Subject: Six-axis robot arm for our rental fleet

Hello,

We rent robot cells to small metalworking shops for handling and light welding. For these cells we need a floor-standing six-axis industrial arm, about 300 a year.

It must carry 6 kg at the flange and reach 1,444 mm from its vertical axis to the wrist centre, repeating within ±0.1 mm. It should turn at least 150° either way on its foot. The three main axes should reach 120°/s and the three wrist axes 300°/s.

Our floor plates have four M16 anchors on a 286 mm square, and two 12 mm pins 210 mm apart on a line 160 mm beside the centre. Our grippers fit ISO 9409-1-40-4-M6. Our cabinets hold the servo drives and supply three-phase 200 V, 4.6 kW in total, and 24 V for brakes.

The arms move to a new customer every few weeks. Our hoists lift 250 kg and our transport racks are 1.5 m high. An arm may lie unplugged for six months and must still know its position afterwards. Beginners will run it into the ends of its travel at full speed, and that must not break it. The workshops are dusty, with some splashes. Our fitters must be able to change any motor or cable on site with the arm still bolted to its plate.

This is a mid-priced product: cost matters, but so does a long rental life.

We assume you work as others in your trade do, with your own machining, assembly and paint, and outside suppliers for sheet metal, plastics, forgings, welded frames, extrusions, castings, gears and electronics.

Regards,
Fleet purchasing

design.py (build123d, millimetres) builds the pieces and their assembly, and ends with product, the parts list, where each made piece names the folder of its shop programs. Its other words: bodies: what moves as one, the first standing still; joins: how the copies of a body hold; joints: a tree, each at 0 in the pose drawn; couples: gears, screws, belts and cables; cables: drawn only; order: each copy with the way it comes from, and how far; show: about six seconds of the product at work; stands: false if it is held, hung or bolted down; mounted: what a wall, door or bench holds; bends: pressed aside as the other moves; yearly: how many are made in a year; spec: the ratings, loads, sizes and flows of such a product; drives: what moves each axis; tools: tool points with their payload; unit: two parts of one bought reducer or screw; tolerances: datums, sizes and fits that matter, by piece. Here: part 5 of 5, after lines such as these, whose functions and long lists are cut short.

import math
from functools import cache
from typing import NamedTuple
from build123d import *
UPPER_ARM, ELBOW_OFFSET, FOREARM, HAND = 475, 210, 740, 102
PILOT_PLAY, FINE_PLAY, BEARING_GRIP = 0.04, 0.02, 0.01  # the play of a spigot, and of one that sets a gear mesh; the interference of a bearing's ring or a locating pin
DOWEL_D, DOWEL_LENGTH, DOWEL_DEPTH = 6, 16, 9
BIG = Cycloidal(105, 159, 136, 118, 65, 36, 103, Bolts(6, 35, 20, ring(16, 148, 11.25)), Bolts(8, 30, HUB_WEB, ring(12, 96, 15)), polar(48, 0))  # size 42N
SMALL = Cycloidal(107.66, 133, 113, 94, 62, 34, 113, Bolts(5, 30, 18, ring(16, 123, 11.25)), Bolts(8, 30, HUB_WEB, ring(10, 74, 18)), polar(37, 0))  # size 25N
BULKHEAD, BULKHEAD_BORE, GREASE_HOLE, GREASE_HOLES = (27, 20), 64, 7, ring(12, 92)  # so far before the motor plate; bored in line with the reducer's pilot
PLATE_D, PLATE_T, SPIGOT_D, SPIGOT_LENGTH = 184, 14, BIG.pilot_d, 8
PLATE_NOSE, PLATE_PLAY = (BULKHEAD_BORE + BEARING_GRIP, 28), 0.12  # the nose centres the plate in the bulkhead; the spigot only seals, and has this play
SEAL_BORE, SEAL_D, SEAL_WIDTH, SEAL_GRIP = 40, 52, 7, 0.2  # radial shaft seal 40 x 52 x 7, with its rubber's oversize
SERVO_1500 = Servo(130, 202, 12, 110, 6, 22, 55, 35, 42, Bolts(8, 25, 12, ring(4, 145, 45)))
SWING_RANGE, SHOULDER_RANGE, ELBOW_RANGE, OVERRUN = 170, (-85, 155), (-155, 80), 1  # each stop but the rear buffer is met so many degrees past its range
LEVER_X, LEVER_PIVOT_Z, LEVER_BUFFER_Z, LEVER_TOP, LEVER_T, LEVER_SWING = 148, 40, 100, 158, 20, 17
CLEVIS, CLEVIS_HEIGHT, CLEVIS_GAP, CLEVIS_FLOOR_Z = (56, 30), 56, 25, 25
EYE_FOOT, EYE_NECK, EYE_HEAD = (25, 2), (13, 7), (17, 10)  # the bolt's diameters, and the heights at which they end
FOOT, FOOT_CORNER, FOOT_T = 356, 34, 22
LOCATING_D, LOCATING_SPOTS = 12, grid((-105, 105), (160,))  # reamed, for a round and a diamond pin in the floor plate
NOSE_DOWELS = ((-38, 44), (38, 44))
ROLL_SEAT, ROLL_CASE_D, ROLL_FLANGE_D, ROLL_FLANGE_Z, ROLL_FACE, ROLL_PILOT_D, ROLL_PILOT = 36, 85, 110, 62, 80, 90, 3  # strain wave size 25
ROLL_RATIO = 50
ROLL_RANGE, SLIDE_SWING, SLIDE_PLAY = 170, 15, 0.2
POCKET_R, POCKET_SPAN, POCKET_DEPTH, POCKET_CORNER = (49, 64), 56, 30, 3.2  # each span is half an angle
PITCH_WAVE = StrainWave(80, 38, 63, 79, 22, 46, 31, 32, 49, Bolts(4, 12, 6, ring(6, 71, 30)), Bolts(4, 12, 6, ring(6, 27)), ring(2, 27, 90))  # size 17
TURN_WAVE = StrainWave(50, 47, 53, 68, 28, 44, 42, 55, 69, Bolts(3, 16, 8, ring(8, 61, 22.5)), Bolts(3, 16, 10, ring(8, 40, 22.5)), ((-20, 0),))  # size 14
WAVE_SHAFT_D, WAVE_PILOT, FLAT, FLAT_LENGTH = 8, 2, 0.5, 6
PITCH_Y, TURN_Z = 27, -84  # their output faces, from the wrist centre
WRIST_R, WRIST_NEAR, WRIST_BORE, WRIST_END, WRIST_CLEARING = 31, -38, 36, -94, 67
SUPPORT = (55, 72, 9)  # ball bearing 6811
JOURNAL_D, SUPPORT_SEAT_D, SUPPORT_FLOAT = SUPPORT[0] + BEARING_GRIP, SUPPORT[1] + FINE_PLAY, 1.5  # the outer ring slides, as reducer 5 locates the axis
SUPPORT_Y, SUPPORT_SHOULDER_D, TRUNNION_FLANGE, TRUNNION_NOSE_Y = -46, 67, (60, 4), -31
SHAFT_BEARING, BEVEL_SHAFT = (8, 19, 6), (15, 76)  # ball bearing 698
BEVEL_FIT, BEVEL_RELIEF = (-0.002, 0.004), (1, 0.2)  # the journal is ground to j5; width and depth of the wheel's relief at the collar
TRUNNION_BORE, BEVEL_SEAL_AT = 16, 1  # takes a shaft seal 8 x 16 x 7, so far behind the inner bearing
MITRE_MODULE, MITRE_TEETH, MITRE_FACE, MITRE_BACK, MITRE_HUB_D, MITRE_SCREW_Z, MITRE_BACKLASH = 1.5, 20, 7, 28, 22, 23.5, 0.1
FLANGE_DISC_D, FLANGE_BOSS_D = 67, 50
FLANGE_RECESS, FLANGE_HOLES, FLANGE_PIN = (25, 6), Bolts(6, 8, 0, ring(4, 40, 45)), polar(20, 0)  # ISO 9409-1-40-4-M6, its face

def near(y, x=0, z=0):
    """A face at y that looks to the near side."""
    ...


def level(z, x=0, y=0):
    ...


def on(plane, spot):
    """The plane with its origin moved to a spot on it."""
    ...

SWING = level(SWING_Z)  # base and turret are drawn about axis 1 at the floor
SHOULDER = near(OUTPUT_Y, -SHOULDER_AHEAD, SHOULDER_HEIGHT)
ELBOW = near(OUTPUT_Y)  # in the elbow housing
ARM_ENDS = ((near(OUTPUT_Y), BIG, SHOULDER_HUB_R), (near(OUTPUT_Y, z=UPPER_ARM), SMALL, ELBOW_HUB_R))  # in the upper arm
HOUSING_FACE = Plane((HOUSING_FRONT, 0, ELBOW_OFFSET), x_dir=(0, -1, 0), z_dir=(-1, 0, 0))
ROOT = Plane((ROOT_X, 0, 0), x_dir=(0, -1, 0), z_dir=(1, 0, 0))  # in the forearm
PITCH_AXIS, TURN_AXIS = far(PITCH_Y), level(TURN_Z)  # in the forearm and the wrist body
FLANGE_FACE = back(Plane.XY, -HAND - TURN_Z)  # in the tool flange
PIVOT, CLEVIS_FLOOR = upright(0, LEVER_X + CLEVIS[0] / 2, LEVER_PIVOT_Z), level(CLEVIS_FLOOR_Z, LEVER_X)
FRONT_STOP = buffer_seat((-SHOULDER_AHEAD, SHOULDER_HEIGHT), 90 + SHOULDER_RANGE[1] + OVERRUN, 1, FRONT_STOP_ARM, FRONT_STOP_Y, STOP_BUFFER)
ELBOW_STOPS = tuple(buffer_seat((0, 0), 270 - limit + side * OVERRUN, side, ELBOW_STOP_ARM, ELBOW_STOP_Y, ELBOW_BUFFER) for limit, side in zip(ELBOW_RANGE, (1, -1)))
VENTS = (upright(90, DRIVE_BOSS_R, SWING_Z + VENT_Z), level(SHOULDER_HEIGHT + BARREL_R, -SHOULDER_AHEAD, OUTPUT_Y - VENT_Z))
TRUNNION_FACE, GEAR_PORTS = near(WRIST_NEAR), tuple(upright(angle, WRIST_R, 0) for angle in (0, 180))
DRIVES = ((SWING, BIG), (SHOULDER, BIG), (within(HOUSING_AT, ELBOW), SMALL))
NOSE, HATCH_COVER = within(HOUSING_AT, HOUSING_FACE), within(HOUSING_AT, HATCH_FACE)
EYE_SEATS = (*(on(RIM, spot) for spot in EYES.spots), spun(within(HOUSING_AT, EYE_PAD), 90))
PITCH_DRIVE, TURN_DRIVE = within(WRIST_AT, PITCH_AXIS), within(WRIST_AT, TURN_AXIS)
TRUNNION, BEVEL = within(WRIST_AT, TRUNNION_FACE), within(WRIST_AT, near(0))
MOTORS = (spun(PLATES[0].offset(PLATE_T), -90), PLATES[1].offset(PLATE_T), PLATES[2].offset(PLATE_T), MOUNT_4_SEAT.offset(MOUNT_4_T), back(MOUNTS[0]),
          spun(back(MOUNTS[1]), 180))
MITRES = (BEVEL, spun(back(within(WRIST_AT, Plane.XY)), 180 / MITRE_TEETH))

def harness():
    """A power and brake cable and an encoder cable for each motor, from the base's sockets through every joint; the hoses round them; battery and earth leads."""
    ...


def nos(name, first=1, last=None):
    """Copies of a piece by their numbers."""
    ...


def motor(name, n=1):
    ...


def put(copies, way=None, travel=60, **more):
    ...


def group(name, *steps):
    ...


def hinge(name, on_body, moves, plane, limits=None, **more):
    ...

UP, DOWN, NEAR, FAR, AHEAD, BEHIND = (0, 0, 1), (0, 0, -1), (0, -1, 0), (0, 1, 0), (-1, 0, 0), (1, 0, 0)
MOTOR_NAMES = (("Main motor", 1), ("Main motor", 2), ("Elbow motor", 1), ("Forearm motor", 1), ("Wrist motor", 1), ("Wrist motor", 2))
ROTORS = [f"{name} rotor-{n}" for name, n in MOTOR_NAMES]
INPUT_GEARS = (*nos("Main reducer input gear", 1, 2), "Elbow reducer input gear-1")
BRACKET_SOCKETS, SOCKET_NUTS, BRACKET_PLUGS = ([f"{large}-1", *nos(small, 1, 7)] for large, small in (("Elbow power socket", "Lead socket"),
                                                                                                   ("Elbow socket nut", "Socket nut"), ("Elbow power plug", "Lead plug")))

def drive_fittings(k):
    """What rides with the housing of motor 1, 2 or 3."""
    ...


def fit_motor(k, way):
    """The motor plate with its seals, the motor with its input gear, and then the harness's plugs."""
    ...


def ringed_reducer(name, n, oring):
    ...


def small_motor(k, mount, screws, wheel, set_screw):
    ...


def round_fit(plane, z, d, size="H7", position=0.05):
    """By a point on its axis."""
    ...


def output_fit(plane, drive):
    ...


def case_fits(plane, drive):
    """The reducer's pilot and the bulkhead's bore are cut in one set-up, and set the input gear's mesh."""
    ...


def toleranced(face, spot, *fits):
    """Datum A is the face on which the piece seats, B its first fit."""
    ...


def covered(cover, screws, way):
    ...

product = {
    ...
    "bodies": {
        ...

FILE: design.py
        "turret": ["Turret-1", "Turret lid-1", *nos("Cover screw", 1, 7), *nos("Main reducer case", 1, 2), *nos("Main case screw", 1, 32),
                   *drive_fittings(0), *drive_fittings(1), *nos("Main case O-ring", 1, 2), "Stop buffer-3", "Rear buffer-1", *nos("Eye bolt", 1, 2),
                   "Window grommet-1", "Loop clip-2", "Clip screw-2", "Conduit flange-1", *nos("Conduit screw", 1, 2),
                   "Motor hood-1", *nos("Screw M4x10", 19, 24)],
        "upper arm": ["Upper arm-1", "Main reducer output-2", "Elbow reducer output-1", *nos("Link screw", 13, 34), *nos("Output O-ring", 2, 3),
                      *nos("Dowel", 2, 3), *nos("Grease plug", 1, 2), *nos("Hub cover", 1, 2), *nos("Cover screw", 18, 29), *nos("Access cap", 1, 2),
                      *nos("Harness clip", 1, 2), *nos("Clip screw", 3, 4), "Earth lug-3", "Earth washer-3", "Earth screw-3"],
        "elbow": ["Elbow housing-1", "Elbow reducer case-1", *nos("Elbow case screw", 1, 16), *drive_fittings(2), "Hatch cover-1", *nos("Cover screw", 30, 35),
                  "Conduit flange-2", *nos("Conduit screw", 3, 4), *nos("Conduit nut", 1, 2), "Socket bracket-1", *BRACKET_SOCKETS, *SOCKET_NUTS, *BRACKET_PLUGS,
                  "Lead clip-1", "Screw M4x10-17", "Hatch earth screw-1", "Earth lug-4", "Earth washer-4", "Earth nut-2", *nos("Motor plug", 1, 2),
                  "Elbow case O-ring-1", *nos("Elbow buffer", 1, 2), *nos("Gland plate", 1, 2), *nos("Cable gland", 1, 4), *nos("Screw M4x12", 13, 16),
                  "Axis 4 housing-1", *nos("Link screw", 35, 38), *nos("Dowel", 4, 5), *nos("Stop pad", 1, 2),
                  "Reducer 4 case-1", *nos("Screw M4x16", 1, 16), *motor("Forearm motor"), "Motor 4 mount-1", *nos("Screw M4x10", 1, 4), *nos("Screw M4x12", 1, 4),
                  "Belt 4-1", "Eye bolt-3"],
        "forearm": ["Forearm-1", "Reducer 4 flexspline-1", *nos("Screw M4x30", 1, 12), "Stop block-1", "Stop pin-1", "Cable guard-1", *nos("Screw M3x8", 1, 3),
                    *motor("Wrist motor", 1), *motor("Wrist motor", 2), *nos("Wrist motor mount", 1, 2), *nos("Screw M4x10", 5, 8), *nos("Screw M4x12", 5, 12),
                    "Belt 5-1", "Belt 6-1", *nos("Motor plug", 3, 6), "Lead clip-2", "Screw M4x10-18",
                    "Reducer 5 case-1", *nos("Screw M4x12", 17, 22), "Support bearing outer ring-1", *nos("Wrist cover", 1, 2), *nos("Screw M4x16", 17, 26)],
        "wrist": ["Wrist body-1", "Reducer 5 flexspline-1", *nos("Screw M4x12", 23, 28), *nos("Wrist dowel", 1, 2), "Trunnion-1", *nos("Screw M4x30", 13, 16),
                  "Support bearing inner ring-1", *nos("Shaft bearing outer ring", 1, 2), "Bevel shaft seal-1",
                  "Reducer 6 case-1", *nos("Screw M3x16", 1, 8), "Drain plug-1", "Fill plug-1"],
        "flange": ["Tool flange-1", "Reducer 6 flexspline-1", "Wrist dowel-3", *nos("Screw M3x16", 9, 16)],
        **{f"rotor {n}": [ROTORS[n - 1], INPUT_GEARS[n - 1], f"Key-{n}", f"Gear screw seal-{n}", f"Gear screw-{n}"] for n in (1, 2, 3)},
        "rotor 4": [ROTORS[3], "Motor 4 pulley-1", "Set screw M4-3"],
        "rotor 5": [ROTORS[4], "Wrist pulley-3", "Set screw M3-3"],
        "rotor 6": [ROTORS[5], "Wrist pulley-4", "Set screw M3-4"],
        "input 4": ["Reducer 4 wave generator-1", "Axis 4 pulley-1", "Set screw M4-4"],
        "input 5": ["Reducer 5 wave generator-1", "Wrist pulley-1", "Pulley spacer-1", "Set screw M3-1"],
        "input 6": ["Reducer 6 wave generator-1", "Mitre gear-2", "Shim pack-2", "Set screw M4-2"],
        "bevel shaft": ["Bevel shaft-1", "Mitre gear-1", "Shim pack-1", "Set screw M4-1", *nos("Shaft bearing inner ring", 1, 2), "Pulley spacer-2", "Wrist pulley-2",
                        "Set screw M3-2"],
    },
    # The dowels are m6 in H7 holes and the bevel shaft is j5 in its rings, both drawn at nominal size; the standoffs are clinched
    "joins": [
        *([f"Shaft seal-{n}", f"Motor plate-{n}", "press"] for n in (1, 2, 3)),
        *([f"Dowel-{n}", holder, "press"] for n, holder in enumerate((*nos("Main reducer output", 1, 2), "Elbow reducer output-1", *2 * ["Elbow housing-1"]), 1)),
        *([f"Shaft bearing {ring}-{n}", seat, "press"] for n in (1, 2) for ring, seat in (("inner ring", "Bevel shaft-1"), ("outer ring", "Trunnion-1"))),
        *([standoff, "Box cover-1", "press"] for standoff in nos("Standoff", 1, 4)),
        *([f"Wrist dowel-{n}", holder, "press"] for n, holder in enumerate((*2 * ["Wrist body-1"], "Tool flange-1"), 1)),
        *([f"Access cap-{n}", seat, "press"] for n, seat in enumerate(nos("Hub cover", 1, 2), 1)),
        *([pad, "Axis 4 housing-1", "glue"] for pad in nos("Stop pad", 1, 2)),
        *([f"Motor plug-{2 * k + n}", motor(*MOTOR_NAMES[k + 3])[part], "snap"] for k in range(3) for n, part in ((1, 0), (2, 2))),
        ["Support bearing inner ring-1", "Trunnion-1", "press"], ["Bevel shaft seal-1", "Trunnion-1", "press"], ["Stop pin-1", "Reducer 4 flexspline-1", "press"],
        ["Pin clip-1", "Lever pin-1", "snap"], ["Window grommet-1", "Turret-1", "press"],
    ],
    # The ranges are the controller's, from the pose as drawn. The buffers of axes 1 to 4 are met one degree beyond them, the rear buffer eight.
    # The controller couples axes 1 to 3, so that elbow and hand keep off turret, base and connector box, even if axis 2 overruns a limit by 8 degrees
    # or squeezes the rear buffer, at -98:
    # with axis 2 behind -50, axis 3 stays above -55, and above -35 while axis 1 is within 60 of zero, where the elbow comes down over the box;
    # with axis 2 past 5, axis 3 stays under 55; past 50, under 30; past 120, under 0;
    # axis 2 passes 135 only with axis 1 within 10 of zero or of a quarter turn, clear of the box and of the foot's corners. The floor is a zone that is set on site.
    "joints": [
        hinge("axis 1", "base", "turret", SWING, [-SWING_RANGE, SWING_RANGE]),
        hinge("axis 2", "turret", "upper arm", SHOULDER, list(SHOULDER_RANGE)),
        hinge("axis 3", "upper arm", "elbow", DRIVES[2][0], list(ELBOW_RANGE)),
        hinge("axis 4", "elbow", "forearm", NOSE.offset(ROLL_FLANGE_Z), [-ROLL_RANGE, ROLL_RANGE]),
        hinge("axis 5", "forearm", "wrist", BEVEL, [-220, 40]),
        hinge("axis 6", "wrist", "flange", TURN_DRIVE, [-360, 360]),
        *(hinge(f"rotor {n}", body, f"rotor {n}", plane) for n, (body, plane) in enumerate(zip(("turret", "turret", "elbow", "elbow", "forearm", "forearm"), MOTORS), 1)),
        hinge("input 4", "elbow", "input 4", NOSE.offset(ROLL_SEAT)),
        hinge("input 5", "forearm", "input 5", PITCH_DRIVE.offset(PITCH_WAVE.flange_z)),
        hinge("input 6", "wrist", "input 6", TURN_DRIVE.offset(TURN_WAVE.flange_z)),
        hinge("bevel shaft", "wrist", "bevel shaft", TRUNNION),
        hinge("stop lever", "base", "stop lever", PIVOT.offset(-CLEVIS[0] / 2), [-LEVER_SWING, LEVER_SWING]),
        hinge("stop slide", "elbow", "stop slide", NOSE.offset(POCKET_DEPTH / 2), [-SLIDE_SWING, SLIDE_SWING]),
        *(hinge(f"eye {n}", body, f"eye {n}", seat.offset(EYE_FOOT[1])) for n, (body, seat) in enumerate(zip(("turret", "turret", "elbow"), EYE_SEATS), 1)),
    ],
    "bends": [*([pad, "Stop lever-1"] for pad in nos("Stop buffer", 1, 2)), *([pad, "Stop slide-1"] for pad in nos("Stop pad", 1, 2))],
    "couples": [
        {"follows": "rotor 1", "drive": "axis 1", "ratio": -BIG.ratio, "between": [INPUT_GEARS[0], "Main reducer output-1"], "unit": True},
        {"follows": "rotor 2", "drive": "axis 2", "ratio": BIG.ratio, "between": [INPUT_GEARS[1], "Main reducer output-2"], "unit": True},
        {"follows": "rotor 3", "drive": "axis 3", "ratio": -SMALL.ratio, "between": [INPUT_GEARS[2], "Elbow reducer output-1"], "unit": True},
        *({"follows": f"input {n}", "drive": f"axis {n}", "ratio": ratio, "between": [f"Reducer {n} wave generator-1", f"Reducer {n} flexspline-1"], "unit": True}
          for n, ratio in ((4, -ROLL_RATIO), (5, PITCH_WAVE.ratio), (6, -TURN_WAVE.ratio))),
        {"follows": "rotor 4", "drive": "input 4", "between": ["Motor 4 pulley-1", "Axis 4 pulley-1"], "belt": "Belt 4-1"},
        {"follows": "rotor 5", "drive": "input 5", "between": ["Wrist pulley-3", "Wrist pulley-1"], "belt": "Belt 5-1"},
        {"follows": "bevel shaft", "drive": "input 6", "ratio": 1, "between": ["Mitre gear-1", "Mitre gear-2"]},
        # The bevel shaft lies on axis 5, so rotor 6 also makes one turn for each turn of that axis; the controller adds it
        {"follows": "rotor 6", "drive": "bevel shaft", "between": ["Wrist pulley-4", "Wrist pulley-2"], "belt": "Belt 6-1"},
    ],
    "drives": [{"joint": f"axis {n}", "by": [motor(*MOTOR_NAMES[n - 1])[0], ROTORS[n - 1]], "rated": rated, "peak": peak, "speed": speed, "brake": True,
                **({"with": "axis 5"} if n == 6 else {})}
               for n, (rated, peak, speed) in enumerate(((412, 1029, 140), (412, 1029, 160), (245, 612, 170), (39, 98, 450), (18, 43, 375), (7, 18, 550)), 1)],
    "tools": [{"on": "Tool flange-1", "at": list(TURN_DRIVE.offset(-HAND - TURN_Z).origin), "payload_kg": 6}],
    # The six drives, the brake outputs and the two-channel stop circuit stand in the controller's cabinet; a stop cuts the drives and drops all brakes.
    # Rails: three-phase 200 V from each drive, 8.3 A (25 A peak) to motors 1 and 2, 7 A (21 A peak) to motor 3, 2.6 A (8 A) to motor 4, 0.9 A (2.7 A) to motors 5 and 6,
    # by the power socket, in which each phase of motors 1 to 3 takes two 16 A pins; at the elbow motor 3 has 30 A contacts, and motors 4 to 6 have 8 A;
    # 24 V, 3.5 A in all, from the six brake outputs, by the same socket;
    # 5 V, 0.6 A in all, to the encoders, by the signal socket; 3.6 V, 0.6 mA, from the battery board to the encoders' turn counters.
    # Cables 1, 3, 5, 7, 9 and 11 carry phases, earth and brake toward motors 1 to 6, in 1.5 mm2 to motors 1 to 3; cables 2, 4, 6, 8, 10 and 12 carry their encoders'
    # supply, backup and data, and the motor's thermal protector. All twelve, and earth wires 37 and 38, are robot cables for a moving bend of six diameters and a
    # twist of 360 degrees a metre, with thin-walled ETFE cores; the twelve have a served shield and a polyurethane sheath.
    # Cables 13 to 20 go on from the socket bracket to motors 3 to 6; 17 to 20 are torsion cables for 360 degrees a metre.
    # Cables 21 to 32, in pairs, take the battery board's six outputs and their returns to the backup and 0 V cores of the encoder cables, on the robot's side of the
    # signal socket; cables 33 and 34 take the cells' voltage and its return through that socket to the controller's low-battery input.
    # Cables 35 to 38 earth panel, base, upper arm and hatch cover with its bracket from the power socket; the other links are earthed through their motors.
    # The bundle is bedded in rubber at each clip and flange. The loop of axis 1 rolls freely between its clips; its points are given to base and turret
    "cables": harness(),
    # Screws, eye bolts, buffers and set screws go in with thread lock, plugs with thread sealant, and covers on flat sealant, none of which is drawn
    # The harness is made up and tested with its plugs. Its loop is laid in the trough before the turret goes on, and is renewed through box, service window and lid.
    # Its plugs are fed one by one from the box through passage, deck, outlet and hatch cover, and the conduit and its flanges close round it.
    # The leads of motors 3 and 4 are made up with their gland plates. Panel and hatch cover come 110 mm off with everything plugged in.
    # The belts are endless, and are slipped over their pulleys before the motor is slid back and screwed down
    "order": [
        put("Base-1"), put("Output O-ring-1", UP, 160), put("Inlet plug-1", FAR, 110), put("Stop lever-1", UP, 140),
        put("Lever pin-1", path=[[84, 0, 0], [0, 0, 170]]), put("Pin clip-1", UP, 130),
        *(group(f"buffer {n}", put(f"Stop buffer-{n}"), put(f"Buffer nut-{n}", way, 15)) for n, way in ((1, FAR), (2, NEAR))),
        *(put(f"@buffer {n}", path=[[85, 0, 0], [0, -y, 0], [0, 0, 120]]) for n, y in ((1, 10), (2, -10))),
        put("Loop clip-1", path=[[0, 0, 10], [20, 0, 0], [0, 0, 170]]), put(["Cable trough-1", "Earth lug-2"], UP, 180),
        put([*nos("Cover screw", 36, 38), "Clip screw-1", "Earth washer-2"], UP, 180), put("Earth screw-2", UP, 180),
        *(ringed_reducer("Main reducer", n, "Main case O-ring") for n in (1, 2)), ringed_reducer("Elbow reducer", 1, "Elbow case O-ring"),
        group("turret", put("Turret-1"), put("Vent plug-1", list(VENTS[0].z_dir), 110), put("Vent plug-2", UP, 14), put("Stop buffer-3", list(FRONT_STOP.z_dir), 30),
              put("Window grommet-1", path=[[0, 0, 30], [0, -120, 0]]), put("@main reducer 1", DOWN), put([*nos("Main case screw", 1, 16), "Dowel-1"], DOWN)),
        put("@turret", UP, 110), put(nos("Link screw", 1, 12), DOWN, 80), put("Loop clip-2", UP, 100), put("Clip screw-2", UP, 100), *fit_motor(0, UP),
        put("@main reducer 2", FAR, 70), put([*nos("Main case screw", 17, 32), "Dowel-2"], FAR),
        group("upper arm", put("Upper arm-1"), put(nos("Output O-ring", 2, 3), NEAR, 30)),
        put("@upper arm", FAR, 40), put([*nos("Link screw", 13, 24), "Grease plug-1"], FAR, 100), *fit_motor(1, NEAR),
        group("elbow", put("Elbow housing-1"), put("Vent plug-3", DOWN, 14), put("@elbow reducer 1", FAR, 70), put([*nos("Elbow case screw", 1, 16), "Dowel-3"], FAR),
              *(put(f"Elbow buffer-{n}", list(seat.z_dir), 15) for n, seat in enumerate(ELBOW_STOPS, 1)), put(nos("Dowel", 4, 5), AHEAD, 20)),
        put("@elbow", NEAR, 80), put([*nos("Link screw", 25, 34), "Grease plug-2"], FAR, 100), *fit_motor(2, NEAR),
        group("reducer 4", put([f"Reducer 4 {part}-1" for part in ("case", "flexspline", "wave generator")]), put("Cable guard-1", AHEAD, 100),
              put([*nos("Screw M3x8", 1, 3), "Stop pin-1"], AHEAD, 30),
              put("Axis 4 pulley-1", BEHIND, 40), put("Set screw M4-4", NEAR, 20)),
        group("axis 4 housing", put("Axis 4 housing-1"), put(nos("Stop pad", 1, 2), BEHIND, 35), put("Stop slide-1", BEHIND)),
        group("bevel shaft", put("Bevel shaft-1"), put(["Shaft bearing inner ring-1", "Shaft bearing outer ring-1"], NEAR, 50)),
        group("trunnion", put("Trunnion-1"), put(["Support bearing inner ring-1", "Support bearing outer ring-1"], FAR, 30), put("Bevel shaft seal-1", FAR, 20),
              put("@bevel shaft", FAR, 60), put(["Shaft bearing inner ring-2", "Shaft bearing outer ring-2"], NEAR, 30),
              put("Shim pack-1", FAR, 25), put("Mitre gear-1", FAR, 25), put("Set screw M4-1", BEHIND, 20)),
        group("reducer 6", put([f"Reducer 6 {part}-1" for part in ("case", "flexspline", "wave generator")]), put("Shim pack-2", UP, 25),
              put("Mitre gear-2", UP, 25), put("Set screw M4-2", list(MITRES[1].x_dir), 20)),
        group("tool flange", put("Tool flange-1"), put("Wrist dowel-3", UP, 15)),
        group("reducer 5", put([f"Reducer 5 {part}-1" for part in ("case", "flexspline", "wave generator")])),
        small_motor(3, "Motor 4 mount-1", nos("Screw M4x10", 1, 4), "Motor 4 pulley-1", "Set screw M4-3"),
        small_motor(4, "Wrist motor mount-1", nos("Screw M4x10", 5, 6), "Wrist pulley-3", "Set screw M3-3"),
        small_motor(5, "Wrist motor mount-2", nos("Screw M4x10", 7, 8), "Wrist pulley-4", "Set screw M3-4"),
        group("wrist body", put("Wrist body-1"), put(nos("Wrist dowel", 1, 2), FAR, 15), put("Drain plug-1", BEHIND, 10), put("Fill plug-1", AHEAD, 10)),
        group("forearm", put("Forearm-1"), put("Lead clip-2", path=[[0, 3, 0], [-60, 0, -4], [0, 90, 0]]), put("Screw M4x10-18", FAR, 80), put("@wrist body", AHEAD, 110),
              put("@reducer 5", FAR), put(nos("Screw M4x12", 17, 22), FAR, 30), put(nos("Screw M4x12", 23, 28), NEAR, 100),
              put("@trunnion", NEAR), put(nos("Screw M4x30", 13, 16), NEAR, 40), put("@reducer 6", DOWN, 90), put(nos("Screw M3x16", 1, 8), DOWN),
              put("@tool flange", DOWN, 30), put(nos("Screw M3x16", 9, 16), DOWN, 30),
              *(step for n, way in ((1, FAR), (2, NEAR)) for step in (put(f"Pulley spacer-{n}", way, 25), put(f"Wrist pulley-{n}", way, 25),
                                                                      put(f"Set screw M3-{n}", BEHIND, 14), put(f"@motor {n + 4}", way, 125),
                                                                    put(nos("Screw M4x12", 4 * n + 1, 4 * n + 4), way, 30), put(f"Belt {n + 4}-1", in_place="wound"))),
              put("@reducer 4", BEHIND, 30), put("Stop block-1", BEHIND, 80), put(nos("Screw M4x30", 1, 12), BEHIND, 80),
              put("@axis 4 housing", BEHIND, 95), put(nos("Screw M4x16", 1, 16), BEHIND), put("@motor 4", BEHIND, 40), put("Belt 4-1", in_place="wound"),
              put(nos("Screw M4x12", 1, 4), BEHIND, 130)),
        put("@forearm", AHEAD, 30), *(put([f"Link screw-{n}", f"Link screw-{n + 2}"], path=[[-70, 0, 0], [0, 0, z]]) for n, z in ((35, -60), (36, 60))),
        *covered("Wrist cover-1", nos("Screw M4x16", 17, 21), FAR), *covered("Wrist cover-2", nos("Screw M4x16", 22, 26), NEAR),
        *covered(nos("Gland plate", 1, 2), [*nos("Screw M4x12", 13, 16), *nos("Cable gland", 1, 4)], NEAR),
        *covered(nos("Hub cover", 1, 2), [*nos("Cover screw", 18, 29), *nos("Access cap", 1, 2)], FAR),
        *covered(["Conduit flange-1", *nos("Harness clip", 1, 2), "Earth lug-3"], [*nos("Conduit screw", 1, 2), *nos("Clip screw", 3, 4), "Earth washer-3"], FAR),
        put("Earth screw-3", FAR, 30),
        group("hatch cover", put("Hatch cover-1"), put("Socket bracket-1", NEAR, 20), *covered("Conduit flange-2", nos("Conduit screw", 3, 4), FAR),
              put(nos("Conduit nut", 1, 2), NEAR, 20), put("Hatch earth screw-1", FAR, 20), *(put(part, NEAR, 20) for part in ("Earth lug-4", "Earth washer-4", "Earth nut-2")),
              put(BRACKET_SOCKETS, BEHIND, 25), put(SOCKET_NUTS, AHEAD, 25), *covered("Lead clip-1", "Screw M4x10-17", NEAR), put(BRACKET_PLUGS, AHEAD, 15)),
        put("@hatch cover", FAR, 110), put(nos("Cover screw", 30, 35), FAR, 30), *covered("Service cover-1", nos("Cover screw", 39, 42), FAR),
        put("Turret lid-1", path=[[0, 0, 22], [260, 0, 0]]), put([*nos("Cover screw", 1, 7), "Rear buffer-1"], UP, 20),
        *covered("Motor hood-1", nos("Screw M4x10", 19, 24), UP),
        *(put([f"Eye bolt-{n}", f"Eye ring-{n}"], list(seat.z_dir), 20) for n, seat in enumerate(EYE_SEATS, 1)),
        group("panel", put("Connector panel-1"), put(["Power socket-1", "Signal socket-1", "Earth screw-1"], BEHIND, 30), put(nos("Screw M4x10", 9, 16), BEHIND, 40),
              *(put(f"Earth {part}-1", AHEAD, 20) for part in ("lug", "washer", "nut"))),
        *covered("@panel", nos("Cover screw", 12, 17), BEHIND),
        group("box cover", put("Box cover-1"), put(nos("Standoff", 1, 4), UP, 15), put("Battery board-1", DOWN, 20), put(nos("Screw M3x8", 4, 7), DOWN, 20)),
        *covered("@box cover", nos("Cover screw", 8, 11), UP),
    ],
    "show": [
        {"move": {"axis 1": -45, "axis 2": 45, "axis 3": -10, "axis 5": -35}, "seconds": 1.1},
        {"move": {"axis 2": 62, "axis 3": -8, "axis 5": -54, "axis 6": 90}, "seconds": 0.6},
        {"move": {"axis 1": 20, "axis 2": 5, "axis 3": -25, "axis 4": 100, "axis 5": -40, "axis 6": -90}, "seconds": 1.2},
        {"move": {"axis 1": 130, "axis 2": 48, "axis 3": 5, "axis 4": 0, "axis 5": -53, "axis 6": -280}, "seconds": 1.5},
        {"move": {"axis 1": 0, "axis 2": 0, "axis 3": 0, "axis 4": 0, "axis 5": 0, "axis 6": 0}, "seconds": 1.6},
    ],
    "tolerances": {
        "Base": toleranced(SWING, (0, 35), output_fit(SWING, BIG), *(round_fit(level(0, *spot), FOOT_T / 2, LOCATING_D, position=0.1) for spot in LOCATING_SPOTS)),
        # The bores of axis 2 are placed from the seat and pilot of reducer 1, in another set-up; among themselves they lie in line as those of axis 1 do
        "Turret": toleranced(SWING.offset(BIG.seat_z), (0, 85), *case_fits(SWING, BIG), *({**fit, "position": 0.1} for fit in case_fits(SHOULDER, BIG))),
        "Upper arm": toleranced(ARM_ENDS[0][0], (0, 35), *(output_fit(plane, drive) for plane, drive, _ in ARM_ENDS)),
        "Elbow housing": toleranced(ELBOW.offset(SMALL.seat_z), (0, 64), *case_fits(ELBOW, SMALL),
                                    *(round_fit(on(HOUSING_FACE, spot), -DOWEL_DEPTH / 2, DOWEL_D) for spot in NOSE_DOWELS)),
        "Axis 4 housing": toleranced(Plane.XY, (0, 55), round_fit(level(ROLL_SEAT), ROLL_PILOT / 2, ROLL_CASE_D, "H8", 0.08),
                                     round_fit(level(0, *NOSE_DOWELS[0]), DOWEL_DEPTH / 2, DOWEL_D)),
        "Forearm": toleranced(ROOT, (0, 57), round_fit(ROOT, -ROLL_PILOT, ROLL_PILOT_D), round_fit(PITCH_AXIS, PITCH_WAVE.flange_z - 3, PITCH_WAVE.case_d),
                              round_fit(near(SUPPORT_Y), SUPPORT[2] / 2, SUPPORT_SEAT_D, "JS6")),
        "Wrist body": toleranced(PITCH_AXIS, (0, 5), round_fit(PITCH_AXIS, WAVE_PILOT / 2, PITCH_WAVE.output_d), round_fit(TRUNNION_FACE, -4, WRIST_BORE),
                                 round_fit(TURN_AXIS, TURN_WAVE.cap_z - 3, TURN_WAVE.cap_d)),
        "Motor plate": toleranced(Plane.XY, (0, 75), round_fit(Plane.XY, -sum(BULKHEAD) / 2, PLATE_NOSE[0], "js6"),
                                  round_fit(level(PLATE_T), -3, SERVO_1500.pilot_d, position=0.03),
                                  round_fit(Plane.XY, -1, SPIGOT_D - PLATE_PLAY, "js7"), round_fit(level(-PLATE_NOSE[1]), SEAL_WIDTH / 2, SEAL_D, "H8")),
        "Trunnion": toleranced(Plane.XY, (0, 23), round_fit(Plane.XY, -4, WRIST_BORE - PILOT_PLAY, "js7"), round_fit(Plane.XY, 12, JOURNAL_D, "js6"),
                               *(round_fit(Plane.XY, z, SHAFT_BEARING[1] - BEARING_GRIP, "JS6") for z in (-4, 18)), round_fit(Plane.XY, 4, TRUNNION_BORE, "H8")),
        "Bevel shaft": toleranced(level(-TRUNNION_NOSE_Y), (0, 5),
                                  {**round_fit(level(-TRUNNION_NOSE_Y, 0, WAVE_SHAFT_D / 2), SHAFT_BEARING[2] / 2, WAVE_SHAFT_D, list(BEVEL_FIT)), "ra": 0.4},
                                  round_fit(level(0, 0, WAVE_SHAFT_D / 2), MITRE_SCREW_Z, WAVE_SHAFT_D, "h8")),
        "Tool flange": toleranced(Plane.XY, (0, 12), round_fit(Plane.XY, WAVE_PILOT / 2, TURN_WAVE.output_d), round_fit(FLANGE_FACE, -3, FLANGE_RECESS[0]),
                                  round_fit(FLANGE_FACE, -3, FLANGE_BOSS_D, "h8"), round_fit(on(FLANGE_FACE, FLANGE_PIN), -3, DOWEL_D)),
    },
    "stands": False,
    "mounted": ["Base-1"],
    "spec": {"grams": 160000,
             "volts": 200, "watts": 4600, "mates": [["Tool flange-1", "PCD 40"]]},
}
